**Kick-off: four-wheel-drive robot chassis**

A chain of technical training centres wants a bare driven chassis on which trainees build their own robots. The centres run the machines themselves and pay for repairs. A technician with hand tools must be able to change a wheel or a drive within 15 minutes, and a bent piece shouldn't condemn the rest. We expect to sell 1,000 a year. It is a cheap product.

**Use**
- Carries 5 kg, which includes the trainees' battery and electronics. They bolt on their own deck and need fixing points for it.
- Runs at 0.35 m/s or more on a level floor, loaded, and pulls away on a 10 degree ramp.
- Turns on the spot, loaded, inside a 550 mm circle, on vinyl and on carpet. Turning takes up to a quarter of a lesson.
- Clears 35 mm under its lowest fixed point.
- Reports the travel of each wheel in steps of 0.5 mm or less.
- Works indoors in dry, dusty rooms. A drive should last 300 running hours.

**Limits**
- Stores on a locker shelf 450 mm long, 330 mm wide and 150 mm high.
- Weighs no more than 2.2 kg without its load, so that a trainee can lift it with one hand.
- Runs from the centres' 12 V packs, which give 10 A. Motor drivers and controller are the trainees' own, with 3.3 V or 5 V inputs.

**Also**
- It stands on show at open days and should look like a small vehicle.
- A six-wheel version will follow, with wheels of its own. It should use the same frame.

**How we make things**
We are a small maker of light metal and moulded goods. Each tool has to pay for itself at this volume, so we can afford one tool for a piece, not a family of them. One person assembles the chassis by hand, without special fixtures.

**Design reasoning**

**What the wheels have to do**

The chassis should weigh about 2.1 kg, so 7.1 kg rolls and each wheel carries 7.1 × 9.81 / 4 = 17.4 N. Torques are for a 65 mm wheel radius.

| Case | Torque per wheel |
|---|---|
| Level floor, rolling coefficient 0.035 | 0.04 N·m |
| Pulling away at 0.5 m/s² on 10° | 0.29 N·m |
| Turning on the spot, friction 0.6 | 0.50 N·m |
| Turning on the spot, friction 1 | 0.84 N·m |

Turning sizes the drive. All four tyres scrub, and the driving share of each friction force is wheelbase / diagonal = 260 / 352 = 0.74.

**Design decisions**

1. **Steer by wheel speed.** Steered wheels need pivots, links and another actuator. Running the two sides at different speeds needs none of these, at the price of the scrubbing torque above.

2. **One gearmotor for each wheel.** One motor for each side would have to give about 1 N·m steadily and needs a belt and separate axle bearings. Four equal drives give the centres one spare to stock. I buy a closed 37 mm spur gearmotor with encoder: 168:1, 12 V, 60 rpm, 0.5 N·m rated, 1.8 N·m and 2 A at stall. These torques belong to the longer of two units. One 8 mm shorter may give less, and turning takes all of the 0.5 N·m. I draw the 8 mm as gearbox, the wider part, so the room suffices wherever they lie. A 30:1 unit of this size stalls at 0.42 N·m and couldn't turn the loaded chassis.

3. **130 mm wheels.** The gearbox reaches 25.5 mm below its shaft, so 35 mm of clearance needs a wheel of at least 121 mm. A 150 mm wheel would fill the shelf height and raise the turning torque to 0.58 N·m, above the rating. At 130 mm the clearance is 39.5 mm. Turning the gearbox over would add 14 mm of clearance but lift the load by as much. I keep the load low.

4. **260 mm wheelbase, 237 mm track.** The outside is 390 × 295 mm, with a diagonal of 489 mm. The tyres clear the rails by 9.5 mm and the motor screws by 6.5 mm. Opposed motors leave 31 mm between their shaft ends. One can slide 28 mm inward and drop out while the other stays in place.

5. **A bolted ladder.** A folded tray would also carry the load, but one bent side would scrap it. Two angles and three flat bars are replaced singly and need no forming tool. Both rails are the same piece, turned round.
   - **Rails:** 6063-T6 angle, 30 × 30 × 3 mm, 300 mm long. An M3 × 6 screw through the 3 mm web enters the gearbox by exactly the 3 mm allowed.
   - **Crossbars:** 25 × 3 mm flat of the same alloy. In a turn at friction 1, a wheel bends an end bar at its inner screws by 17.4 × 59 + 11.7 × 86 = 2.0 N·m. With 24.6 mm³ of section left between the holes, that is 83 MPa, about half the proof stress.
   - **Laps:** four M4 screws in a 14 mm square hold the frame square without welding. The outer nuts lie 0.1 mm from the web, which stops them turning.

6. **A seat for the third axle.** The middle of each web has the same boss opening and screw pattern. Wheels there stand 130 mm from their neighbours, so the six-wheel version needs wheels smaller than 130 mm.

7. **The gearbox carries the wheel.** Separate bearings would add a bracket and two bearings at each corner. Without them the wheel puts 17.4 N × 41.5 mm = 0.72 N·m on the gearbox face. Turning adds side and drive forces and takes this to 1.2 N·m at friction 0.6 and 1.6 at friction 1. The supplier must confirm before release that the shaft bears this for 300 hours. If not, each corner needs an outer bearing.

8. **A brass coupling reaches into the wheel.** Its 12 mm hexagon lies under the middle of the tyre, so the weight doesn't tilt the hub. Two set screws hold it on the shaft's flat. A spigot passes through the plastic hub, and the wheel screw tightens its washer on this brass. Creep in the hub then can't loosen the screw.

9. **Hollow tyres filled with foam.** Air needs a valve and goes flat. Solid rubber would fill about 370 cm³ in each wheel and add some 1.4 kg in all, which breaks the mass limit. A 2 mm natural rubber skin over a polyurethane foam ring avoids both. A 2 mm vent in the rim lets the glued tyre breathe. All four tyres are the same piece. A left-hand tread at the rear left would need a second mould for only 1,000 tyres a year, and we can afford only one.

10. **Spoked, metallised rims.** The show face comes from the mould, with six spokes and moulded wheel nuts.

11. **Wiring stops at the motors.** Each encoder has a keyed six-way socket that points along the rail and a little down. The trainees' leads can run under the flanges to the middle bar, and none crosses a moving joint. The contacts carry 2 A, which equals the stall current, so the trainees' drivers must limit current.

**Making**

- **Rails and crossbars:** sawn from stock, drilled and anodised together. Drilling both legs of the rail from one datum keeps axle height and laps in step.
- **Couplings:** turned from hexagon bar, so the driving flats need no milling.
- **Rims:** 4,000 a year in ABS, from one injection mould. Two slides form the tyre seats, and a pin on one forms the vent.
- **Tyres:** compression-moulded round a loose core, which is peeled out through the bore.
- **Foam rings:** foamed in a two-part mould that splits on their middle.
- **Bought:** gearmotors, screws, nuts and washers.

**Assembly**

1. Put the foam in the tyre, pull the tyre over the rim and glue both beads. Keep the vent clear.
2. Screw the crossbars to the rails with equal diagonals, at 1.5 N·m.
3. Bring each gearmotor up from below, boss into its seat, and fit four M3 screws at 0.6 N·m with thread locker, which the frame and set screws take too.
4. Slide on the coupling and tighten both set screws on the flat.
5. Push on the wheel and tighten its screw to 1.5 N·m.
6. Run each wheel off the ground and check current, direction and counts.

To change a drive, remove the wheel screw, loosen two set screws, take out four motor screws and unplug one lead.

**Check against the brief**

- **5 kg load:** met for the frame. All 49 N in the middle of one end bar, standing still, gives 24.5 × 95 / 25.5 = 91 MPa at its deck holes, 95 mm in from the wheels. In a turn at friction 1 its wheels carry up to 30.4 N each, which raises the 83 MPa of decision 5 to at most 145. The proof stress is 170 MPa. Whether the gearboxes bear the wheels' 0.72 N·m, and more in a turn, is to be tested. Each bar has four deck holes. The motors lie 10 mm under those of the end bars, and a gearbox that slides inward to drop out passes 8 mm under them, so deck screws there must reach less than 8 mm below the bar. The tyres stand 42.5 mm above the bars, so a deck must fit the 179 mm between them or be raised. A flat deck wider than 111 mm needs spacers to clear the 4 mm high screw heads.
- **Speed:** met by calculation, 0.40 m/s loaded against 0.35. To be tested.
- **10° ramp:** met by calculation for motor torque, 0.29 N·m against 0.5 rated.
- **Turning:** the circle is met, 490 mm against 550. At friction 0.6 the torque, 0.50 N·m, takes the whole rating. At friction 1 a quarter of the time averages 0.84 × √0.25 = 0.42 N·m for heating. Friction on vinyl and carpet is to be measured, and motor temperature tested on both.
- **Clearance:** 39.5 mm against 35 with the tyres round. How far they sink under load is to be measured; beyond 4.5 mm they need firmer foam.
- **Travel steps:** met. 7,392 counts a turn give 0.055 mm against 0.5, but the encoder can't see play in the gears.
- **Shelf:** met, 390 × 295 × 130 mm on 450 × 330 × 150.
- **Mass:** about 2.1 kg by estimate, 0.1 kg under the limit, to be weighed.
- **Supply:** met, 8 A of the packs' 10 A with all four motors stalled. The encoders take 3.3 to 5 V.
- **15-minute repair:** to be tested. A bent rail or bar unbolts singly.
- **300 hours:** to be tested. Turning puts a high side load on the gearbox, and the encoder is open to dust. If dust stops it, it needs a cover, which isn't in the model yet.
- **Six wheels:** frame met, with the wheel limit in decision 6.
- **Looks:** to be judged on a first sample.
- **Cost:** not costed. Before release the parts must be priced, and the rim, tyre and foam moulds shown to pay for themselves.

**Weak spots**

- Turning at friction 0.6 leaves nothing of the rated torque to spare. More load or more grip goes over it, and the motors then rely on the time between turns to cool. If they overheat, the chassis needs a stronger gearmotor.
- There is no brake, so a parked chassis may creep on a ramp. Chocks must be supplied for this.
- A worn tyre is glued on, so the whole wheel is replaced.
- There is no suspension. On uneven floors, on a ramp, or with the load off centre, one wheel can carry more than its quarter and load its gearbox harder.

design.py (build123d, millimetres) builds the pieces and their assembly, and ends with product, the parts list, where each made piece names the folder of its shop programs. Its other words: bodies: what moves as one, the first standing still; joins: how the copies of a body hold; joints: a tree, each at 0 in the pose drawn; couples: gears, screws, belts and cables; rolls: how it runs on the floor; cables: drawn only; order: each copy with the way it comes from, and how far; show: about six seconds of the product at work; along: threaded on before the wire is fixed; carries: the load of its use; yearly: how many are made in a year; spec: the ratings, loads, sizes and flows of such a product; drives: what moves each axis; tools: tool points with their payload; unit: two parts of one bought reducer or screw.

FILE: design.py
"""Four-wheel-drive robot chassis: a ladder of aluminium angles, four 37 mm encoder gearmotors, four 130 mm wheels."""

from math import atan2, cos, degrees, hypot, radians, sin, sqrt, tan

from build123d import *
from build123d.topology import SkipClean


# ---- Chassis
WHEELBASE = 260
TRACK = 237
TYRE_D = 130
TYRE_W = 58
AXLE_Z = TYRE_D / 2
LEAD_IN = 0.3

# ---- Frame
RAIL_L = 300
RAIL_LEG = 30
RAIL_T = 3
FRAME_W = 160
AXLE_DROP = 19.5  # from the rail's top to the wheel axes
RAIL_TOP = AXLE_Z + AXLE_DROP
BAR_W = 25
BAR_T = 3
BAR_PITCH = (RAIL_L - BAR_W) / 2
LAP_PITCH = 14  # four screws in a square at each lap
FRAME_NUT = (4, 7, 3.2)  # thread, across flats, height
NUT_PLAY = 0.1  # the outer nuts lie with a flat along the web, which keeps them from turning
LAP_INSET = RAIL_T + NUT_PLAY + (FRAME_NUT[1] + LAP_PITCH) / 2  # from the web's outside to the middle of the square
LAP_HOLE = 4.3
DECK_HOLE = 4  # spare holes for the user's deck
DECK_PITCH = (16, 47)
SEAT_HOLE = 12.3  # centres the gearbox's boss
MOUNT_HOLE = 3.4  # ISO 273 for M3, at the two end seats
WEB_HOLE = 4  # the empty middle seat and the spare holes
SEAT_SCREWS = (0, 60, 120, 180)  # the upper four of the gearbox's six threads, at all three seats
WEB_SPARE = 44  # to each side of the middle seat

# ---- Gearbox of the bought gearmotor: z along the shafts, 0 at the face that seats on the rail, y up
# The face is that of the usual 37 mm gearmotor: six M3 on a 31 circle, a 12 boss 7 off the middle, a 6 mm D shaft.
# It comes closed and packed with grease; its bushes and the gears between the pinion and the output gear aren't drawn
BOX_D = 37
BOX_L = 30
BOLT_CIRCLE = 31
FACE_THREAD = 4  # blind; screws may enter 3
SHAFT_OFFSET = 7
BOSS_D = 12
BOSS_H = 6
FRONT_SEAM = (1, 0.3)  # where the sleeve meets the front plate: distance from the face, and width
REAR_RIM = (1, 0.8)  # the sleeve's edge, rolled over the rear plate: width and height
GEAR_RATIO = 168
MOTOR_PINION = (5.6, 2.7)  # over its teeth, and long
OUTPUT_GEAR = (17, 4.5, -11.3)  # over its teeth, wide, and its front face
RUNNING_PLAY = 0.03
END_PLAY = 0.1

# ---- Output shaft
SHAFT_D = 6
SHAFT_IN = 20
SHAFT_OUT = 21
SHAFT_FLAT = 5.5
SHAFT_FLAT_L = 12

# ---- Motor, size 520: z = 0 at its front face
CAN_D = 33
CAN_L = 20
CAN_T = 0.8
CAP_L = 3
CAP_T = 1.5
CAP_KEY = (6, 1.5)  # width and depth of the two notches in the can that key the cap
PILOT_D = 6
PILOT_L = 1.5
MOTOR_BUSH = (2, 4, 3)
ROTOR_SHAFT = 2
ROTOR_ENDS = (5.7, -31.3)
ROTOR_D = 22
STACK = (-13.5, 8)  # underside and length of the laminations and of the magnets
POLE_W = 4
ROTOR_HUB_R = 3
COIL_T = 2
AIR_GAP = 0.4
COMMUTATOR = (5, -16)  # diameter and top
TERMINAL_PITCH = 25
TERMINAL = (2, 0.4)
SOLDER = (4, 1)  # the joint round each terminal, across and high
MOTOR_BACK = -CAN_L - CAP_L - PILOT_L

# ---- Encoder: z = 0 at the board's underside, the socket toward +x
BOARD_D = 32
BOARD_T = 1.6
BOARD_HOLE = 4
TERMINAL_HOLE = 2.3
LEAD_HOLE = 0.75
LEAD_OUT = 0.9  # the leads are cropped under the board, clear of the motor's cap
SOCKET_ANGLE = -25  # the socket points along the rail and a little down
SOCKET_ROW = 9.5  # JST PH, six ways at 2.0 pitch, side entry
SOCKET_WAYS = 6
SOCKET_PITCH = 2
SOCKET_BODY = (6, 13.9, 4.8)
HALL_R = 8.8
HALL_ANGLES = (135, 225)  # a quarter turn apart: with 11 pole pairs the two signals are in quadrature
HALL_PITCH = 1.27
CHIP = (1.6, 0.8, 0.5)  # size 0603: a pull-up and a capacitor outside each sensor
CHIP_R = 12.5
CHIP_PITCH = 2.4
DISC_D = 14
DISC_T = 4
DISC_GAP = 1

# ---- Coupling: z = 0 at the end that faces the gearbox. The hexagon is the 12 mm drive of model car wheels.
COUPLING_L = 38  # to the shoulder that the rim seats on
COUPLING_D = 11
COUPLING_GAP = 8  # from the gearbox's face
HEX_AF = 12
HEX_L = 14
SPIGOT_D = 7  # passes through the hub, so that the wheel screw tightens on brass and the ABS can't creep it loose
HUB_NIP = 0.04  # the washer squeezes the hub by this as it seats on the spigot
COUPLING_BORE_L = 14
COUPLING_DRILLED = (5.8, 14.6)  # diameter and depth under the reamed bore
COUPLING_THREAD = 12
THREAD_DRILLED = (3.3, 14.5)
SET_SCREWS_Z = (4, 10)  # both bear on the shaft's flat

# ---- Rim: z outward, 0 in the middle of the tyre
WHEEL_Z = TRACK / 2 - (FRAME_W / 2 - RAIL_T)  # from the gearbox's face
LIP_R = 31
RIM_FRONT = 26.5
RIM_BACK = -25.3
BARREL_R = 28.5
BARREL_BORE = (27, 26.2)  # radius at the back and under the spokes
TYRE_VENT = 2  # through the middle of the barrel, so that the glued tyre breathes
BEAD = (20.5, 23.5)  # inner and outer face of the tyre's bead
RIB = (30.3, 0.8)  # radius and width of the ribs that keep the beads apart
FACE_R = (28.5, 27.6, 26.4, 25.9, 25)  # lip, groove and inner ring of the face
GROOVE_Z = 24.6
RING_Z = (21.8, 25.2)
SPOKES = 6
SPOKE_W = 6.2
SPOKE_KNEE = 19.5  # radius at which a spoke turns down toward the hub
SPOKE_BACK_KNEE = 22.5
SPOKE_CHANNEL = (3, 2, 3.5)  # width, the wall left in front, and where it starts above the dish's floor
DISH_FOOT_R = 7.8
WINDOW_R = 11.3
HUB_R = 10.8
HUB_Z = (4.5, 7)
HUB_TUBE_R = 8.8
HUB_BACK = -9
HEX_FLOOR = COUPLING_GAP + COUPLING_L - WHEEL_Z
SPIGOT_L = HUB_Z[1] - HEX_FLOOR - HUB_NIP
HEX_PLAY = 0.1  # at the socket's floor
HEX_GRIP = 0.06  # the crush ribs are this much tighter than the hexagon, so the wheel can't knock
CRUSH_RIB = (0.5, 4.8, 1.5)  # radius, pitch of the two on each flat, and length of their lead-in
WHEEL_HOLE = SPIGOT_D + 0.1
WHEEL_WASHER = (4.3, 9, 0.8)
WINDOW_FILLET = 1.2
NUT_CIRCLE_R = 8.2  # six moulded wheel nuts
NUT = (3.4, 2.2)
NUT_POCKET_R = 2.7
MOULD_DRAFT = 1
MOULD_FILLET = 0.6

# ---- Tyre: outlines are arcs (radius, degrees) from the crown down one side
TYRE_WALL = 2
LUG_H = 3.5
CARCASS_ARCS = ((62, 15), (15.5, 75), (24.5, 33))
LUG_TOP_ARCS = ((70, 14), (15.9, 76))
PITCHES = 18
BEAD_PLAY = 0.05
CROWN_SEAM = (0.6, 0.3)  # width and height of the fine rib round the middle
RIM_GUARD = (31.6, 35, 25.5)  # the flat ring round the rim's lip: inner and outer radius, and its face
# Tread blocks of one side as (round the tyre, across it); the other side is the same, turned half a turn.
SHORT_BLOCK = ((-2.8, 1.5), (2.2, 1.5), (0.6, 5.2), (-2.8, 9.5), (-7, 7.2), (-4.2, 4.2))
HOOK_BLOCK = ((-2.3, 1.5), (2.2, 1.5), (0, 7.2), (6.2, 11.3), (4, 13.8), (-5.5, 9))
HOOK_ANGLE = -10
SHOULDER_LUG = ((2, 0), (5.8, 2), (0.5, 5.8), (2.3, 10.5), (3, 18), (-1, 18), (-2.6, 10.5), (-5.6, 5.2))
SHOULDER_START = (14, 63.2)  # across and radius of the lug's tip
SHOULDER_SLANT = 45
SIDE_BLOCK_R = (38.5, 47.5)
SIDE_BLOCK_ANGLE = 14.5
SIDE_H = (8.5, 3.5, 3)  # width of an H-shaped block, width and depth of its notches
SIDE_BARS = (7.5, 3.5, 3.5)  # widths of the bars between three H blocks
FOAM_PLAY = 0.1

# ---- Corners: name, end, side, angle of the rim and of the tyre as they stand
CORNERS = (
    ("front left", 1, 1, 0, 8),
    ("front right", 1, -1, 13, 3),
    ("rear right", -1, -1, 3, 5),
    ("rear left", -1, 1, 20, 8),
)

ON_BASE = (Align.CENTER, Align.CENTER, Align.MIN)
UNDER_TOP = (Align.CENTER, Align.CENTER, Align.MAX)


def polar(radius, angle):
    return radius * cos(radians(angle)), radius * sin(radians(angle))


OUTPUT = (0, SHAFT_OFFSET)
FACE_THREADS = [polar(BOLT_CIRCLE / 2, angle) for angle in range(0, 360, 60)]
SEAT_X = (-WHEELBASE / 2, 0, WHEELBASE / 2)
BAR_X = (-BAR_PITCH, 0, BAR_PITCH)
LAP_SQUARE = [(i * LAP_PITCH / 2, j * LAP_PITCH / 2) for i in (-1, 1) for j in (-1, 1)]
LAP_Y = FRAME_W / 2 - LAP_INSET
SEAT_HOLES = [(x, y - SHAFT_OFFSET) for x, y in (polar(BOLT_CIRCLE / 2, angle) for angle in SEAT_SCREWS)]
MOUNT_HOLES = [(end * WHEELBASE / 2 + x, y) for end in (-1, 1) for x, y in SEAT_HOLES]  # from the middle seat
SPARE_HOLES = [(-WEB_SPARE, 0), *SEAT_HOLES, (WEB_SPARE, 0)]
SOCKET_LEADS = [(SOCKET_ROW, (k - (SOCKET_WAYS - 1) / 2) * SOCKET_PITCH) for k in range(SOCKET_WAYS)]


def turned(outline):
    """A section (radius, z), ready to be revolved about z."""
    with BuildSketch(Plane.XZ) as section:
        Polygon(*outline, align=None)
    return section.sketch


def drill_point(d, depth):
    """The end of a drilled hole, along +z."""
    with BuildPart() as point:
        revolve(turned([(0, 0), (d / 2, 0), (d / 2, depth), (0, depth + d / 2 / tan(radians(59)))]), Axis.Z)
    return point.part


# ======================================================================================== Frame


def make_side_rail():
    """Equal angle; the origin is the middle of its outer top edge, the flange runs to -y."""
    with BuildPart() as rail:
        with BuildSketch(Plane.YZ):
            Rectangle(RAIL_LEG, RAIL_T, align=Align.MAX)
            Rectangle(RAIL_T, RAIL_LEG, align=Align.MAX)
        extrude(amount=RAIL_L / 2, both=True)
        with Locations(*[(x, -LAP_INSET) for x in BAR_X]), Locations(*LAP_SQUARE):
            Hole(LAP_HOLE / 2, RAIL_T)
        with BuildSketch(Plane.XZ):
            with Locations(*[(x, -AXLE_DROP) for x in SEAT_X]):
                Circle(SEAT_HOLE / 2)
            with Locations((0, -AXLE_DROP)):
                with Locations(*MOUNT_HOLES):
                    Circle(MOUNT_HOLE / 2)
                with Locations(*SPARE_HOLES):
                    Circle(WEB_HOLE / 2)
        extrude(amount=RAIL_T, mode=Mode.SUBTRACT)
    return rail.part


def make_crossbar():
    with BuildPart() as bar:
        with BuildSketch():
            Rectangle(BAR_W, FRAME_W)
            with Locations((0, -LAP_Y), (0, LAP_Y)), Locations(*LAP_SQUARE):
                Circle(LAP_HOLE / 2, mode=Mode.SUBTRACT)
            with GridLocations(*DECK_PITCH, 2, 2):
                Circle(DECK_HOLE / 2, mode=Mode.SUBTRACT)
        extrude(amount=BAR_T)
    return bar.part


# ======================================================================================== Gearmotor, a bought unit


def make_gearbox():
    seam_z, seam_w = FRONT_SEAM
    rim_w, rim_h = REAR_RIM
    gear_d, gear_w, gear_z = OUTPUT_GEAR
    with BuildPart() as gearbox:
        Cylinder(BOX_D / 2, BOX_L, align=UNDER_TOP)
        fillet(gearbox.edges().group_by(Axis.Z)[0], rim_w / 2)
        with BuildSketch(Plane.XZ):
            with Locations((BOX_D / 2, -seam_z)):
                Rectangle(seam_w, seam_w, align=Align.MAX)
            with Locations((CAN_D / 2, -BOX_L)):
                Rectangle((BOX_D - CAN_D) / 2 - rim_w, rim_h, align=Align.MIN)
        revolve(axis=Axis.Z, mode=Mode.SUBTRACT)
        with Locations(OUTPUT):
            Cylinder(BOSS_D / 2, BOSS_H, align=ON_BASE)
        chamfer(gearbox.edges().group_by(Axis.Z)[-1], LEAD_IN)
        with Locations((*OUTPUT, BOSS_H)):
            Hole(SHAFT_D / 2, BOSS_H + SHAFT_IN + END_PLAY)
        with Locations((*OUTPUT, gear_z + END_PLAY)):
            Cylinder(gear_d / 2 + 0.5, gear_w + 2 * END_PLAY, align=UNDER_TOP, mode=Mode.SUBTRACT)
        with Locations((0, 0, -BOX_L)):
            Cylinder(PILOT_D / 2, ROTOR_ENDS[0] + 0.5, align=ON_BASE, mode=Mode.SUBTRACT)
        with Locations(*FACE_THREADS):
            Hole(3 / 2, FACE_THREAD)
    return gearbox.part


def make_output_shaft():
    """With its gear, drawn without teeth. The flat faces +y."""
    gear_d, gear_w, gear_z = OUTPUT_GEAR
    with BuildPart() as shaft:
        with Locations((0, 0, gear_z)):
            Cylinder(gear_d / 2, gear_w, align=UNDER_TOP)
        with Locations((0, 0, SHAFT_OUT)):
            Cylinder((SHAFT_D - RUNNING_PLAY) / 2, SHAFT_OUT + SHAFT_IN, align=UNDER_TOP)
        chamfer(shaft.edges().group_by(Axis.Z)[-1], LEAD_IN)
        with Locations((0, SHAFT_FLAT - SHAFT_D / 2, SHAFT_OUT)):
            Box(SHAFT_D, SHAFT_D, SHAFT_FLAT_L, align=(Align.CENTER, Align.MIN, Align.MAX), mode=Mode.SUBTRACT)
    return shaft.part


def make_cap_keys():
    """The two pieces of the can's edge that the cap's keys take the place of."""
    width, depth = CAP_KEY
    with BuildPart() as keys:
        with BuildSketch(Plane.XY.offset(-CAN_L)):
            Circle(CAN_D / 2)
            Circle(CAN_D / 2 - CAN_T, mode=Mode.SUBTRACT)
            Rectangle(2 * CAN_D, width, mode=Mode.INTERSECT)
        extrude(amount=depth)
    return keys.part


def make_motor_can():
    with BuildPart() as can:
        Cylinder(CAN_D / 2, CAN_L, align=UNDER_TOP)
        fillet(can.edges().group_by(Axis.Z)[-1], 1.2)
        with Locations((0, 0, -CAN_T)):
            Cylinder(CAN_D / 2 - CAN_T, CAN_L, align=UNDER_TOP, mode=Mode.SUBTRACT)
        add(make_cap_keys(), mode=Mode.SUBTRACT)
        Cylinder((PILOT_D - 0.05) / 2, 2 * PILOT_L)
        Hole(MOTOR_BUSH[1] / 2)
    return can.part


def make_motor_bush():
    bore, outside, length = MOTOR_BUSH
    with BuildPart() as bush:
        Cylinder(outside / 2, length, align=ON_BASE)
        chamfer(bush.edges().filter_by(GeomType.CIRCLE), 0.2)
        Hole((bore + RUNNING_PLAY) / 2)
    return bush.part


def make_motor_magnet():
    inner, outer = ROTOR_D / 2 + AIR_GAP, CAN_D / 2 - CAN_T
    bottom, top = STACK[0], STACK[0] + STACK[1]
    with BuildPart() as magnet:
        revolve(turned([(inner, bottom), (outer, bottom), (outer, top), (inner, top)]), Axis.Z, 130)
    return magnet.part


def make_motor_end_cap():
    bore = CAN_D / 2 - CAN_T
    floor = CAP_T - CAN_L - CAP_L
    with BuildPart() as cap:
        revolve(turned([
            (MOTOR_BUSH[1] / 2, MOTOR_BACK), (PILOT_D / 2, MOTOR_BACK), (PILOT_D / 2, -CAN_L - CAP_L),
            (CAN_D / 2 - 0.5, -CAN_L - CAP_L), (CAN_D / 2, 0.5 - CAN_L - CAP_L), (CAN_D / 2, -CAN_L), (bore, -CAN_L),
            (bore, 2 - CAN_L), (bore - CAP_T, 2 - CAN_L), (bore - CAP_T, floor), (MOTOR_BUSH[1] / 2, floor),
        ]), Axis.Z)
        add(make_cap_keys())
        with GridLocations(0, TERMINAL_PITCH, 1, 2):
            Box(*TERMINAL, -2 * MOTOR_BACK, mode=Mode.SUBTRACT)
    return cap.part


def make_motor_brush():
    """Carbon, leaf spring, and the terminal with its solder joint on the board."""
    y, r = TERMINAL_PITCH / 2, COMMUTATOR[0] / 2
    with BuildPart() as brush:
        with BuildSketch(Plane.XY.offset(-CAN_L)):
            Polygon((0.7, y), (r + 2, 1), (r, 1), (r, -1), (r + 2.3, -1), (r + 2.3, 1), (1, y), align=None)
        extrude(amount=2.5, dir=(0, 0, 1))
        with Locations((0, y, 2.5 - CAN_L)):
            Box(*TERMINAL, 2.5 + CAP_L + PILOT_L + BOARD_T + 1.2, align=UNDER_TOP)
        with Locations((0, y, MOTOR_BACK - BOARD_T)):
            Cone(TERMINAL_HOLE / 2, SOLDER[0] / 2, SOLDER[1], align=UNDER_TOP)
    return brush.part


def make_motor_rotor():
    """Shaft, three-pole lamination stack, and the pinion without its teeth."""
    with BuildPart() as rotor:
        with BuildSketch(Plane.XY.offset(STACK[0])):
            Circle(ROTOR_D / 2)
            Circle(ROTOR_D / 2 - 1.3, mode=Mode.SUBTRACT)
            with PolarLocations(ROTOR_D / 2, 3, 60):
                Rectangle(5, 2, mode=Mode.SUBTRACT)
            with PolarLocations(ROTOR_D / 4 - 0.3, 3):
                Rectangle(ROTOR_D / 2 - 0.6, POLE_W)
            Circle(ROTOR_HUB_R)
        extrude(amount=STACK[1])
        with Locations((0, 0, COMMUTATOR[1])):
            Cylinder(1.6, -COMMUTATOR[1] - PILOT_L - END_PLAY, align=ON_BASE)
        with Locations((0, 0, ROTOR_ENDS[0])):
            Cylinder(ROTOR_SHAFT / 2, ROTOR_ENDS[0] - ROTOR_ENDS[1], align=UNDER_TOP)
            Cylinder(MOTOR_PINION[0] / 2, MOTOR_PINION[1], align=UNDER_TOP)
        chamfer(rotor.edges().group_by(Axis.Z)[0] + rotor.edges().group_by(Axis.Z)[-1], 0.2)
    return rotor.part


def make_motor_coil():
    with BuildPart() as coil:
        with BuildSketch(Plane.YZ.offset(3.3)):
            with Locations((0, STACK[0] + STACK[1] / 2)):
                RectangleRounded(POLE_W + 2 * COIL_T, STACK[1] + 2 * COIL_T, COIL_T)
                Rectangle(POLE_W, STACK[1], mode=Mode.SUBTRACT)
        extrude(amount=5.5)
    return coil.part


def make_motor_commutator():
    """The slots lie in line with the rotor's teeth: neutral timing, so the motor runs alike both ways"""
    length = COMMUTATOR[1] - (CAP_T - CAN_L - CAP_L) - END_PLAY
    with BuildPart() as commutator:
        with BuildSketch(Plane.XY.offset(COMMUTATOR[1])):
            Circle(COMMUTATOR[0] / 2)
            Circle(ROTOR_SHAFT / 2, mode=Mode.SUBTRACT)
            with PolarLocations(COMMUTATOR[0] / 2, 3):
                Rectangle(1, 0.3, mode=Mode.SUBTRACT)
        extrude(amount=-length)
    return commutator.part


# ======================================================================================== Encoder, part of the gearmotor


def make_encoder_board():
    with BuildPart() as board:
        with BuildSketch():
            Circle(BOARD_D / 2)
            Circle(BOARD_HOLE / 2, mode=Mode.SUBTRACT)
            with GridLocations(0, TERMINAL_PITCH, 1, 2):
                Circle(TERMINAL_HOLE / 2, mode=Mode.SUBTRACT)
            with Locations(*SOCKET_LEADS):
                Circle(LEAD_HOLE / 2, mode=Mode.SUBTRACT)
            with Locations(*[Rot(0, 0, angle) * Pos(HALL_R, 0) for angle in HALL_ANGLES]), GridLocations(0, HALL_PITCH, 1, 3):
                Circle(LEAD_HOLE / 2, mode=Mode.SUBTRACT)
        extrude(amount=BOARD_T)
    return board.part


def make_encoder_socket():
    """JST S6B-PH-K; the origin is the middle of its row of leads on the board's top, the mouth faces +x."""
    depth, width, height = SOCKET_BODY
    back, wall, pin = 0.25, 0.6, 0.5
    from_back = (Align.MIN, Align.CENTER, Align.MIN)
    with BuildPart() as socket:
        with Locations((back, 0, 0)):
            Box(depth, width, height, align=from_back)
            with GridLocations(0, width - wall, 1, 2):
                Box(1.6, wall, height - 1.3, align=(Align.MAX, Align.CENTER, Align.MIN))
        with Locations((back + 1.5, 0, wall)):
            Box(depth, width - 2 * wall, height - 2 * wall, align=from_back, mode=Mode.SUBTRACT)
        with Locations((back + 2.3, 0, height - wall)):  # the slot that keys the plug
            Box(depth, width - 4.8, wall, align=from_back, mode=Mode.SUBTRACT)
        with GridLocations(0, SOCKET_PITCH, 1, SOCKET_WAYS):
            with Locations((0, 0, height / 2)):
                Box(depth - 1, pin, pin, align=(Align.MIN, Align.CENTER, Align.MAX))
                Box(pin, pin, height / 2 + BOARD_T + LEAD_OUT, align=UNDER_TOP)
    return socket.part


def make_hall_sensor():
    """TO-92S, standing on the board's top; the sensing face looks to -x."""
    with BuildPart() as sensor:
        with BuildSketch(Plane.XY.offset(1.2)):
            Polygon((0.55, -2), (0.55, 2), (-0.2, 2), (-0.95, 1.25), (-0.95, -1.25), (-0.2, -2), align=None)
        extrude(amount=3.1)
        with Locations((0, 0, 1.2)), GridLocations(0, HALL_PITCH, 1, 3):
            Box(0.4, 0.4, 1.2 + BOARD_T + LEAD_OUT, align=UNDER_TOP)
    return sensor.part


def make_encoder_chip():
    with BuildPart() as chip:
        Box(*CHIP, align=ON_BASE)
    return chip.part


def make_magnet_disc():
    with BuildPart() as disc:
        Cylinder(DISC_D / 2, DISC_T, align=ON_BASE)
        chamfer(disc.edges().filter_by(GeomType.CIRCLE), LEAD_IN)
        Hole(ROTOR_SHAFT / 2)
    return disc.part


# ======================================================================================== Wheel


def make_hex_coupling():
    """The set screws stand toward +y."""
    corner_r, end = HEX_AF / sqrt(3), COUPLING_L + SPIGOT_L
    with BuildPart() as coupling:
        with BuildSketch():
            RegularPolygon(corner_r, 6)
        extrude(amount=end)
        revolve(turned([
            (0, 0), (COUPLING_D / 2 - 0.5, 0), (COUPLING_D / 2, 0.5), (COUPLING_D / 2, COUPLING_L - HEX_L),
            (HEX_AF / 2, COUPLING_L - HEX_L), (HEX_AF / 2 + 1, COUPLING_L - HEX_L + 1), (HEX_AF / 2 + 1, COUPLING_L - 1.2),
            (HEX_AF / 2 - 0.2, COUPLING_L), (SPIGOT_D / 2, COUPLING_L), (SPIGOT_D / 2, end - LEAD_IN), (SPIGOT_D / 2 - LEAD_IN, end), (0, end),
        ]), Axis.Z, mode=Mode.INTERSECT)
        add(drill_point(*COUPLING_DRILLED), mode=Mode.SUBTRACT)
        with Locations(Rot(180, 0, 0)):
            CounterSinkHole(SHAFT_D / 2, SHAFT_D / 2 + LEAD_IN, COUPLING_BORE_L, 90)
        with Locations(Pos(0, 0, end) * Rot(180, 0, 0)):
            add(drill_point(*THREAD_DRILLED), mode=Mode.SUBTRACT)
        with Locations((0, 0, end)):
            CounterSinkHole(4 / 2, 4 / 2 + LEAD_IN, COUPLING_THREAD, 90)
        with BuildSketch(Plane.XZ):
            with Locations(*[(0, z) for z in SET_SCREWS_Z]):
                Circle(3 / 2)
        extrude(amount=-COUPLING_D, mode=Mode.SUBTRACT)
    return coupling.part


# The back of the dish, from the barrel in to the hub: the two halves of the mould meet on it in the windows.
DISH_BACK = ((BARREL_BORE[1], RING_Z[0]), (SPOKE_BACK_KNEE, RING_Z[0]), (HUB_R, HUB_Z[0]))
DISH_DEPTH = RING_Z[1] - HUB_Z[1]
BORE_MOUTH = (BARREL_BORE[0], RIM_BACK + 0.5)
LIP_EDGE = (RIM_BACK + 0.8, RIM_FRONT - 0.8)
MOULD_SLOPE = tan(radians(MOULD_DRAFT))


def make_spoke_slabs(width):
    """Walls along the spokes that narrow toward the rim's face."""
    lean = (RING_Z[1] - HUB_Z[0]) * MOULD_SLOPE
    with BuildPart() as slabs:
        with BuildSketch(*[Plane.XZ.rotated((0, 0, 360 * k / SPOKES)) for k in range(SPOKES // 2)]):
            with Locations((0, HUB_Z[0] - 1)):
                Trapezoid(width + 2 * lean, RIM_FRONT - HUB_Z[0] + 2, 90 - MOULD_DRAFT, align=(Align.CENTER, Align.MIN))
        extrude(amount=BARREL_R, both=True)
    return slabs.part


def make_spoke_channels():
    """The hollow in the back of each spoke."""
    run, rise = SPOKE_KNEE - DISH_FOOT_R, DISH_DEPTH
    behind = DISH_FOOT_R + SPOKE_CHANNEL[1] * hypot(run, rise) / rise
    floor = [(behind + (z - HUB_Z[1]) * run / rise, z) for z in (HUB_Z[1] + SPOKE_CHANNEL[2], RING_Z[1] - SPOKE_CHANNEL[1])]
    with BuildPart() as channels:
        revolve(turned([*floor, (FACE_R[4] - 0.5, floor[1][1]), (FACE_R[4], HUB_Z[0]), (floor[0][0] - 0.2, HUB_Z[0] + 0.5)]), Axis.Z)
        add(make_spoke_slabs(SPOKE_CHANNEL[0]), mode=Mode.INTERSECT)
    return channels.part


def make_hex_socket():
    """The room for the coupling's hexagon: drafted flats, each with two straight crush ribs."""
    radius, pitch, lead = CRUSH_RIB
    depth = HEX_FLOOR - HUB_BACK
    rib = [(0, HUB_BACK), (radius / 3, HUB_BACK), (radius, HUB_BACK + lead), (radius, HEX_FLOOR), (0, HEX_FLOOR)]
    with BuildPart() as socket:
        with BuildSketch(Plane.XY.offset(HUB_BACK)):
            RegularPolygon((HEX_AF + HEX_PLAY) / 2 + depth * tan(radians(MOULD_DRAFT / 2)), 6, major_radius=False)
        extrude(amount=depth, taper=MOULD_DRAFT / 2)
        with PolarLocations((HEX_AF - HEX_GRIP) / 2 + radius, 6, 30), GridLocations(0, pitch, 1, 2):
            add(Solid.revolve(turned(rib).face(), 360, Axis.Z), mode=Mode.SUBTRACT)
    return socket.part


def make_tyre_vent():
    """The hole through the barrel, along -x; it narrows toward the bore."""
    with BuildPart() as vent:
        with BuildSketch(Plane.ZY.offset(BARREL_BORE[1])):
            Circle(TYRE_VENT / 2)
        extrude(amount=LIP_R - BARREL_BORE[1], taper=-MOULD_DRAFT)
    return vent.part


def make_rim():
    lip_in, groove_out, groove_in, ring_out, ring_in = FACE_R
    rib_r, rib_w = RIB
    seat = [  # from the middle outward: rib, bead seat and lip
        (BARREL_R, BEAD[0] - rib_w - 0.4), (rib_r, BEAD[0] - rib_w - 0.2), (rib_r, BEAD[0] - 0.2), (BARREL_R, BEAD[0]),
        (BARREL_R, BEAD[1]), (LIP_R, BEAD[1] + 0.2),
    ]
    groove = [(groove_out, GROOVE_Z), (groove_in, GROOVE_Z)]
    hub_root = (HUB_TUBE_R, HUB_Z[0])
    with BuildPart() as rim:
        # Barrel, face, dish and hub in one section
        with BuildSketch(Plane.XZ) as section:
            Polygon(
                *seat, (LIP_R, LIP_EDGE[1]), (LIP_R - 0.3, RIM_FRONT - 0.3), (LIP_R - 0.8, RIM_FRONT), (lip_in, RIM_FRONT),
                *groove, (ring_out, RING_Z[1]), (WHEEL_HOLE / 2, RING_Z[1]),
                (WHEEL_HOLE / 2, HEX_FLOOR + LEAD_IN), (WHEEL_HOLE / 2 + LEAD_IN, HEX_FLOOR), (WHEEL_HOLE / 2 + LEAD_IN, HUB_BACK),
                (HUB_TUBE_R - (HUB_Z[0] - HUB_BACK) * MOULD_SLOPE, HUB_BACK), hub_root, *reversed(DISH_BACK),
                BORE_MOUTH, (BARREL_BORE[0] + 0.5, RIM_BACK), (LIP_R - 0.8, RIM_BACK),
                (LIP_R, LIP_EDGE[0]), *[(r, -z) for r, z in reversed(seat)], align=None,
            )
            roots = (*groove, hub_root, DISH_BACK[0], seat[0], (BARREL_R, -seat[0][1]))
            fillet([section.vertices().sort_by_distance((*root, 0))[0] for root in roots], MOULD_FILLET)
        revolve(axis=Axis.Z)
        # The dish has a flat for each spoke; the washer lies on its floor
        with BuildSketch(Plane((0, 0, RING_Z[1]), x_dir=(1, 0, 0), z_dir=(0, 0, -1))):
            RegularPolygon(SPOKE_KNEE, SPOKES, major_radius=False)
        extrude(amount=DISH_DEPTH, taper=degrees(atan2(SPOKE_KNEE - DISH_FOOT_R, DISH_DEPTH)), mode=Mode.SUBTRACT)
        # Windows between the spokes
        with BuildPart(mode=Mode.SUBTRACT) as windows:
            revolve(turned([
                (WINDOW_R + 0.6, HUB_Z[0] - 0.5), (ring_in - 0.8, HUB_Z[0] - 0.5), (ring_in, RIM_FRONT), (WINDOW_R - 1, RIM_FRONT),
            ]), Axis.Z)
            add(make_spoke_slabs(SPOKE_W), mode=Mode.SUBTRACT)
            fillet(windows.edges().filter_by(lambda edge: edge.bounding_box().size.Z > DISH_DEPTH and edge.geom_type != GeomType.LINE), WINDOW_FILLET)
        add(make_spoke_channels(), mode=Mode.SUBTRACT)
        # Wheel nuts, each in its pocket
        with PolarLocations(NUT_CIRCLE_R, SPOKES, 90), Locations((0, 0, HUB_Z[1])):
            Cone(NUT_POCKET_R, NUT_POCKET_R + 0.3, 8, align=ON_BASE, mode=Mode.SUBTRACT)
        with BuildSketch(Plane.XY.offset(HUB_Z[1])):
            with PolarLocations(NUT_CIRCLE_R, SPOKES, 90):
                RegularPolygon(NUT[0] / 2, 6, major_radius=False)
        extrude(amount=NUT[1], taper=2)
        with PolarLocations(NUT_CIRCLE_R, SPOKES, 90), Locations((0, 0, HUB_Z[1] + NUT[1])):
            Cone(1, 0.8, 0.7, align=ON_BASE)
        add(make_hex_socket(), mode=Mode.SUBTRACT)
        add(make_tyre_vent(), mode=Mode.SUBTRACT)
    return rim.part


def tyre_section(crown_r, arcs, inset, foot):
    """Section (radius, z) under arcs that start at the crown, moved in by inset, and closed by the corners in foot."""
    with BuildSketch(Plane.XZ) as section:
        with BuildLine():
            (radius, angle), *others = arcs
            arc = CenterArc((crown_r - radius, 0), radius - inset, -angle, 2 * angle)
            side = []
            for radius, angle in others:
                arc = JernArc(arc @ 1, arc % 1, radius - inset, angle)
                side.append(arc)
            side += Polyline(arc @ 1, *foot).edges()
            mirror(side, Plane.XZ)
            Line(foot[-1], (foot[-1][0], -foot[-1][1]))
        make_face()
    return section.sketch


def tread_block(outline, plane, depth, skin):
    """A block drawn on the plane, sunk into the carcass and trimmed to the outline of the lugs' tops."""
    with BuildPart() as block:
        extrude(plane * outline, amount=depth, dir=-plane.z_dir)
        add(skin, mode=Mode.INTERSECT)
    return block.part


def block_outline(corners):
    with BuildSketch() as outline:
        Polygon(*corners, align=None)
    return outline.sketch


def side_block_outline(width, notch=None):
    inner, outer = SIDE_BLOCK_R
    with BuildSketch() as outline:
        with Locations((0, (inner + outer) / 2)):
            Rectangle(width, outer - inner)
        if notch:
            with Locations((0, inner), (0, outer)):
                Rectangle(notch[0], 2 * notch[1], mode=Mode.SUBTRACT)
    return outline.sketch


CROWN_R = TYRE_D / 2 - LUG_H
BEAD_R = BARREL_R + BEAD_PLAY


def make_tyre_room(into_wall=0):
    """What the core of the mould fills: the room for the foam, and the bore between the beads."""
    with BuildPart() as room:
        revolve(tyre_section(CROWN_R, CARCASS_ARCS, TYRE_WALL - into_wall, [(LIP_R, BEAD[0] + into_wall), (0, BEAD[0] + into_wall)]), Axis.Z)
        Cylinder(BEAD_R + into_wall, 2 * BEAD[1])
    return room.part


def make_tyre():
    with BuildPart() as skin:
        revolve(tyre_section(TYRE_D / 2, LUG_TOP_ARCS, 0, [(LIP_R, TYRE_W / 2)]), Axis.Z)
        add(make_tyre_room(TYRE_WALL / 2), mode=Mode.SUBTRACT)
    crown = Plane((0, TYRE_D / 2 + 1, 0), x_dir=(1, 0, 0), z_dir=(0, 1, 0))
    across, up = polar(1, SHOULDER_SLANT)
    shoulder = Plane((0, SHOULDER_START[1], SHOULDER_START[0]), x_dir=(1, 0, 0), z_dir=(0, up, across)).offset(5)
    wall = Plane.XY.offset(TYRE_W / 2 + 1)
    short, hook, lug = (block_outline([(u, -v) for u, v in corners]) for corners in (SHORT_BLOCK, HOOK_BLOCK, SHOULDER_LUG))
    pitch = 360 / PITCHES
    blocks = [  # solid, angle, count
        (tread_block(short, crown, 9, skin.part), 0, PITCHES),
        (tread_block(hook, crown, 9, skin.part), HOOK_ANGLE, PITCHES),
        (tread_block(lug, shoulder, 12, skin.part), 0, PITCHES),
        (tread_block(side_block_outline(SIDE_H[0], SIDE_H[1:]), wall, 6, skin.part), SIDE_BLOCK_ANGLE, PITCHES // 2),
    ]
    for k, width in enumerate(SIDE_BARS):
        angle = SIDE_BLOCK_ANGLE + (2 * k + 1) * pitch
        blocks.append((tread_block(side_block_outline(width), wall, 6, skin.part), angle, PITCHES // 2 // len(SIDE_BARS)))
    seam_w, seam_h = CROWN_SEAM
    inner, outer, face = RIM_GUARD
    guard = [(inner - 0.2, BEAD[1] - 0.5), (inner + 0.2, face), (outer, face), (outer, BEAD[1])]
    with BuildPart() as tyre, SkipClean():
        revolve(tyre_section(CROWN_R, CARCASS_ARCS, 0, [(BARREL_R, BEAD[1])]), Axis.Z)
        revolve(turned([(CROWN_R - 1, -seam_w), (CROWN_R + seam_h, -seam_w / 2), (CROWN_R + seam_h, seam_w / 2), (CROWN_R - 1, seam_w)]), Axis.Z)
        for side in (1, -1):
            revolve(turned([(r, side * z) for r, z in guard]), Axis.Z)
        add(make_tyre_room(), mode=Mode.SUBTRACT)
        add([
            block.rotate(Axis.Z, -angle - 360 * k / count).rotate(Axis.Y, flip, transform=True)
            for block, angle, count in blocks for k in range(count) for flip in (0, 180)
        ])
    return tyre.part


def make_foam_ring():
    """Fills the tyre and stands on the barrel between its ribs; moulded to the tyre's inside"""
    rib_z = BEAD[0] - RIB[1] - 0.6
    foot = [(LIP_R + 0.2, BEAD[0] - FOAM_PLAY), (LIP_R - 0.3, rib_z), (BARREL_R + 0.5, rib_z - 0.3), (BARREL_R + FOAM_PLAY, 0.5)]
    with BuildPart() as ring:
        revolve(tyre_section(CROWN_R, CARCASS_ARCS, TYRE_WALL + FOAM_PLAY, foot), Axis.Z)
    return ring.part


# ======================================================================================== Standard parts


def make_washer(bore, outside, thickness):
    with BuildPart() as washer:
        Cylinder(outside / 2, thickness, align=ON_BASE)
        Hole(bore / 2)
    return washer.part


def key_socket(key, top):
    with BuildSketch(Plane.XY.offset(top)) as hexagon:
        RegularPolygon(key / 2, 6, major_radius=False)
    return hexagon.sketch


def make_cap_screw(d, length, head_d, key):
    with BuildPart() as screw:
        Cylinder(head_d / 2, d, align=ON_BASE)
        Cylinder(d / 2, length, align=UNDER_TOP)
        chamfer(screw.edges().group_by(Axis.Z)[0] + screw.edges().group_by(Axis.Z)[-1], d / 10)
        extrude(key_socket(key, d), amount=-0.55 * d, mode=Mode.SUBTRACT)
    return screw.part


def make_set_screw(d, length, key):
    with BuildPart() as screw:
        Cylinder(d / 2, length, align=UNDER_TOP)
        chamfer(screw.edges().group_by(Axis.Z)[0], 0.12 * d)
        extrude(key_socket(key, 0), amount=-0.4 * d, mode=Mode.SUBTRACT)
    return screw.part


def make_nut(d, flats, height):
    with BuildPart() as nut:
        Cylinder(flats / sqrt(3) + 0.05, height, align=ON_BASE)
        chamfer(nut.edges().filter_by(GeomType.CIRCLE), 0.55)
        extrude(key_socket(flats, 0), amount=height, mode=Mode.INTERSECT)
        Hole(d / 2)
    return nut.part


# ======================================================================================== Places

SET_SCREW_L = 3
LAPS = [(x + dx, side * LAP_Y + dy) for x in BAR_X for side in (1, -1) for dx, dy in LAP_SQUARE]
DRIVES = [
    Plane((end * WHEELBASE / 2, side * (FRAME_W / 2 - RAIL_T), AXLE_Z - SHAFT_OFFSET), x_dir=(-side, 0, 0), z_dir=(0, side, 0)).location
    for _, end, side, _, _ in CORNERS
]
AXLES = [drive * Pos(*OUTPUT) for drive in DRIVES]
HUBS = [axle * Rot(0, 0, corner[3]) for axle, corner in zip(AXLES, CORNERS)]
TYRES = [axle * Pos(0, 0, WHEEL_Z) * Rot(0, 0, corner[4]) for axle, corner in zip(AXLES, CORNERS)]
MOTORS = [drive * Pos(0, 0, -BOX_L) * Rot(0, 0, SOCKET_ANGLE) for drive in DRIVES]
BOARDS = [motor * Pos(0, 0, MOTOR_BACK) * Rot(180, 0, 0) for motor in MOTORS]
COUPLING_END = COUPLING_GAP + COUPLING_L + SPIGOT_L


def copies(piece, frames, *places):
    """The piece at each of the places in each of the frames."""
    return [frame * place * piece for frame in frames for place in places or [Pos()]]


def turns(*angles):
    return [Rot(0, 0, angle) for angle in angles]


if __name__ == "__main__":
    assembly = Compound(children=[
        *copies(make_side_rail(), turns(0, 180), Pos(0, FRAME_W / 2, RAIL_TOP)),  # Side rail
        *copies(make_crossbar(), [Pos(x, 0, RAIL_TOP) for x in BAR_X]),  # Crossbar
        *copies(make_cap_screw(4, 10, 7, 3), [Pos(*lap, RAIL_TOP + BAR_T) for lap in LAPS]),  # Frame screw
        *copies(make_nut(*FRAME_NUT), [Pos(*lap, RAIL_TOP - RAIL_T - FRAME_NUT[2]) for lap in LAPS]),  # Frame nut
        *copies(make_cap_screw(3, 6, 5.5, 2.5), AXLES, *[Pos(*hole, RAIL_T) for hole in SEAT_HOLES]),  # Mounting screw
        *copies(make_gearbox(), DRIVES),  # Gearbox
        *copies(make_output_shaft(), HUBS),  # Output shaft
        *copies(make_motor_can(), MOTORS),  # Motor can
        *copies(make_motor_magnet(), MOTORS, *turns(-65, 115)),  # Motor magnet
        *copies(make_motor_end_cap(), MOTORS),  # Motor end cap
        *copies(make_motor_bush(), MOTORS, Pos(0, 0, -PILOT_L), Pos(0, 0, MOTOR_BACK)),  # Motor bush
        *copies(make_motor_brush(), MOTORS, *turns(0, 180)),  # Motor brush
        *copies(make_motor_rotor(), MOTORS),  # Motor rotor
        *copies(make_motor_coil(), MOTORS, *turns(0, 120, 240)),  # Motor coil
        *copies(make_motor_commutator(), MOTORS),  # Motor commutator
        *copies(make_encoder_board(), BOARDS),  # Encoder board
        *copies(make_encoder_socket(), BOARDS, Pos(SOCKET_ROW, 0, BOARD_T)),  # Encoder socket
        *copies(make_hall_sensor(), BOARDS, *[turn * Pos(HALL_R, 0, BOARD_T) for turn in turns(*HALL_ANGLES)]),  # Hall sensor
        *copies(make_encoder_chip(), BOARDS, *[turn * Pos(CHIP_R, side * CHIP_PITCH / 2, BOARD_T) for turn in turns(*HALL_ANGLES) for side in (-1, 1)]),  # Encoder chip
        *copies(make_magnet_disc(), BOARDS, Pos(0, 0, BOARD_T + DISC_GAP)),  # Magnet disc
        *copies(make_hex_coupling(), HUBS, Pos(0, 0, COUPLING_GAP)),  # Hex coupling
        *copies(make_set_screw(3, SET_SCREW_L, 1.5), HUBS, *[Pos(0, SHAFT_FLAT - SHAFT_D / 2 + SET_SCREW_L, COUPLING_GAP + z) * Rot(-90, 0, 0) for z in SET_SCREWS_Z]),  # Set screw
        *copies(make_rim(), HUBS, Pos(0, 0, WHEEL_Z)),  # Rim
        *copies(make_washer(*WHEEL_WASHER), HUBS, Pos(0, 0, COUPLING_END)),  # Wheel washer
        *copies(make_cap_screw(4, 10, 7, 3), HUBS, Pos(0, 0, COUPLING_END + WHEEL_WASHER[2])),  # Wheel screw
        *copies(make_foam_ring(), TYRES),  # Foam ring
        *copies(make_tyre(), TYRES),  # Tyre
    ])


# ======================================================================================== Product

GEARMOTOR = f"37 mm spur gearbox {GEAR_RATIO}:1 with motor 520 and Hall encoder, 12 V, 60 rpm, 0.5 N m, 1.8 N m and 2 A at stall"
WHEEL_RPM, RATED_TORQUE, STALL_TORQUE = 60, 0.5, 1.8
PER_DRIVE = {
    "Mounting screw": 4, "Motor magnet": 2, "Motor bush": 2, "Motor brush": 2, "Motor coil": 3, "Hall sensor": 2, "Encoder chip": 4,
    "Set screw": 2,
}
TYRE_COPIES = ("Tyre-1", "Tyre-2", "Tyre-3", "Tyre-4")
UNIT_STILL = (
    "Gearbox", "Motor can", "Motor magnet", "Motor end cap", "Motor bush", "Motor brush",
    "Encoder board", "Encoder socket", "Hall sensor", "Encoder chip",
)
UNIT_ROTOR = ("Motor rotor", "Motor coil", "Motor commutator", "Magnet disc")
ALL = range(len(CORNERS))
WHEELS = [f"{corner[0]} wheel" for corner in CORNERS]
ROTORS = [f"{corner[0]} rotor" for corner in CORNERS]


def named(drive, *pieces):
    """The copies of these pieces in one drive."""
    return [f"{piece}-{drive * PER_DRIVE.get(piece, 1) + k + 1}" for piece in pieces for k in range(PER_DRIVE.get(piece, 1))]


def made(name, material, finish, **more):
    return {name: {"folder": name.lower().replace(" ", "_").replace("-", "_"), "material": material, "finish": finish, **more}}


def in_gearmotor(name, material, finish, grams, **more):
    return {name: {"bought": GEARMOTOR, "material": material, "finish": finish, "grams": grams, **more}}


def thread(d, pitch, start, end):
    return {"male": False, "d": d, "pitch": pitch, "from": list(start), "to": list(end)}


def drive_bodies(i):
    wheel = named(i, "Output shaft", "Hex coupling", "Set screw", "Rim", "Wheel washer", "Wheel screw", "Foam ring") + [TYRE_COPIES[i]]
    return {WHEELS[i]: wheel, ROTORS[i]: named(i, *UNIT_ROTOR)}


def drive_joints(i):
    return [
        {"name": body, "type": "hinge", "on": "frame", "moves": body, "at": list(place.position), "axis": [0, 1, 0]}
        for body, place in ((WHEELS[i], TYRES[i]), (ROTORS[i], MOTORS[i]))
    ]


def put(names, way=None, travel=30):
    return {"put": names, "from": list(way), "travel": travel} if way else {"put": names}


def corner_steps(i):
    corner, _, side, angle, _ = CORNERS[i]
    outside, inside = (0, side, 0), (0, -side, 0)
    return [
        {"put": named(i, *UNIT_STILL, *UNIT_ROTOR, "Output shaft"), "path": [[0, -side * 28, 0], [0, 0, -60]]},
        put(named(i, "Mounting screw"), outside),
        put(named(i, "Hex coupling"), outside),
        put(named(i, "Set screw"), (side * sin(radians(angle)), 0, cos(radians(angle)))),
        {"group": f"{corner} tyre", "steps": [put([TYRE_COPIES[i]]), put(named(i, "Foam ring"), outside, 70)]},
        {"group": f"{corner} wheel", "steps": [put(named(i, "Rim")), put([f"@{corner} tyre"], outside, 70)]},
        put([f"@{corner} wheel"], outside, 60),
        {"group": f"{corner} wheel screw", "steps": [put(named(i, "Wheel screw")), put(named(i, "Wheel washer"), inside, 15)]},
        put([f"@{corner} wheel screw"], outside, 50),
    ]


product = {
    "name": "Four-wheel-drive robot chassis",
    "yearly": 1000,
    "pieces": {
        **made("Side rail", "aluminium 6063-T6", "anodised aluminium"),
        **made("Crossbar", "aluminium 6063-T6", "anodised aluminium"),
        **made("Hex coupling", "brass C360", "brass"),
        **made("Rim", "ABS", "chrome"),  # metallised on its face only; the back, socket and bead seats are bare
        **made("Tyre", "rubber NR", "black rubber"),
        **made("Foam ring", "foam", "dark grey foam"),
        # Mounting screws are tightened to 0.6 N m, frame and wheel screws to 1.5 N m. Mounting, frame and set screws
        # take removable thread locker, which is neither drawn nor listed as a join
        "Frame screw": {"bought": "ISO4762 M4x10", "finish": "stainless steel"},
        "Frame nut": {"bought": "ISO4032 M4", "finish": "stainless steel"},
        "Mounting screw": {"bought": "ISO4762 M3x6", "finish": "stainless steel"},
        "Wheel screw": {"bought": "ISO4762 M4x10", "finish": "stainless steel"},
        "Wheel washer": {"bought": "ISO7089 M4", "finish": "stainless steel"},
        "Set screw": {"bought": "ISO4026 M3x3"},
        **in_gearmotor("Gearbox", "steel", "#77797b paint", 108, threads=[thread(3, 0.5, (*at, 0), (*at, -FACE_THREAD)) for at in FACE_THREADS]),
        **in_gearmotor("Output shaft", "steel", "steel", 16),
        **in_gearmotor("Motor can", "steel", "zinc steel", 18),
        **in_gearmotor("Motor magnet", "ferrite", "dark grey", 5.3),
        **in_gearmotor("Motor end cap", "PA6-GF30", "black plastic", 3),
        **in_gearmotor("Motor bush", "sintered bronze", "bronze", 0.2),
        **in_gearmotor("Motor brush", "phosphor bronze", "tin", 0.3),
        **in_gearmotor("Motor rotor", "steel", "steel", 13),
        **in_gearmotor("Motor coil", "copper", "copper", 2.5),
        **in_gearmotor("Motor commutator", "copper", "copper", 0.6),
        **in_gearmotor("Encoder board", "FR4", "green", 2.3),
        **in_gearmotor("Encoder socket", "PA6", "white plastic", 0.4),
        **in_gearmotor("Hall sensor", "epoxy", "black plastic", 0.1),
        **in_gearmotor("Encoder chip", "ceramic", "tin", 0.002),
        **in_gearmotor("Magnet disc", "bonded ferrite", "#2a2a2c plastic", 2.2),
    },
    "bodies": {"frame": ["Side rail-1"], **{body: group for i in ALL for body, group in drive_bodies(i).items()}},
    "joins": [[TYRE_COPIES[i], *named(i, "Rim"), "glue"] for i in ALL],
    "joints": [joint for i in ALL for joint in drive_joints(i)],
    "couples": [
        {"follows": ROTORS[i], "drive": WHEELS[i], "ratio": -GEAR_RATIO, "between": named(i, "Motor rotor", "Output shaft"), "unit": True}
        for i in ALL
    ],
    "drives": [
        {"joint": WHEELS[i], "by": named(i, "Gearbox", "Output shaft"), "rated": RATED_TORQUE, "peak": STALL_TORQUE, "speed": 6 * WHEEL_RPM, "brake": False}
        for i in ALL
    ],
    # Top speed 0.41 m/s. With its payload a wheel asks 0.04 N m on the level and 0.29 to speed up on 10 degrees.
    # A spin on the spot asks 0.50 N m at a friction of 0.6, its whole rating, and 0.84 N m (1 A) at a friction of 1,
    # which it gives for a third of its running time.
    "rolls": {"along": [1, 0, 0], "wheels": [list(pair) for pair in zip(WHEELS, TYRE_COPIES)]},
    "tools": [{"on": "Crossbar-2", "at": [0, 0, RAIL_TOP + BAR_T], "payload_kg": 5}],
    "carries": [{"on": ["Crossbar-1", "Crossbar-2", "Crossbar-3"], "newtons": 49}],
    # No battery, controller or lead is fitted: the electrics end at the four keyed sockets, JST PH, six ways, 2 A a contact.
    # Motor rail: 12 V from the user's battery, fuse, stop switch and one H-bridge a wheel, at socket ways 1 and 6;
    #   0.65 A at the rated torque and 2 A at stall, 8 A for all four.
    # Sensor rail: 3.3 to 5 V from the user's controller, 15 mA a wheel, at ways 5 (plus) and 2 (ground).
    # Encoder: channels A and B at ways 3 and 4, to a quadrature input; 7392 counts a wheel turn.
    # There is no brake: a bridge slows its wheel by shorting the motor.
    "cables": [],
    "order": [
        put(["Side rail-1"]),
        put([f"Crossbar-{k + 1}" for k in range(len(BAR_X))], (0, 0, 1)),
        put(["Side rail-2"], (0, 0, -1), 40),
        put([f"Frame screw-{k + 1}" for k in range(len(LAPS))], (0, 0, 1)),
        put([f"Frame nut-{k + 1}" for k in range(len(LAPS))], (0, 0, -1), 40),
        *[step for i in ALL for step in corner_steps(i)],
    ],
    "show": [{"move": {"roll": 410}, "seconds": 3}, {"move": {"roll": 0}, "seconds": 3}],
    "spec": {
        "size": [390, 295, 130], "grams": 2100, "volts": 12,
        "loads": [{"joint": wheel, "newton_metres": STALL_TORQUE} for wheel in WHEELS],
    },
}
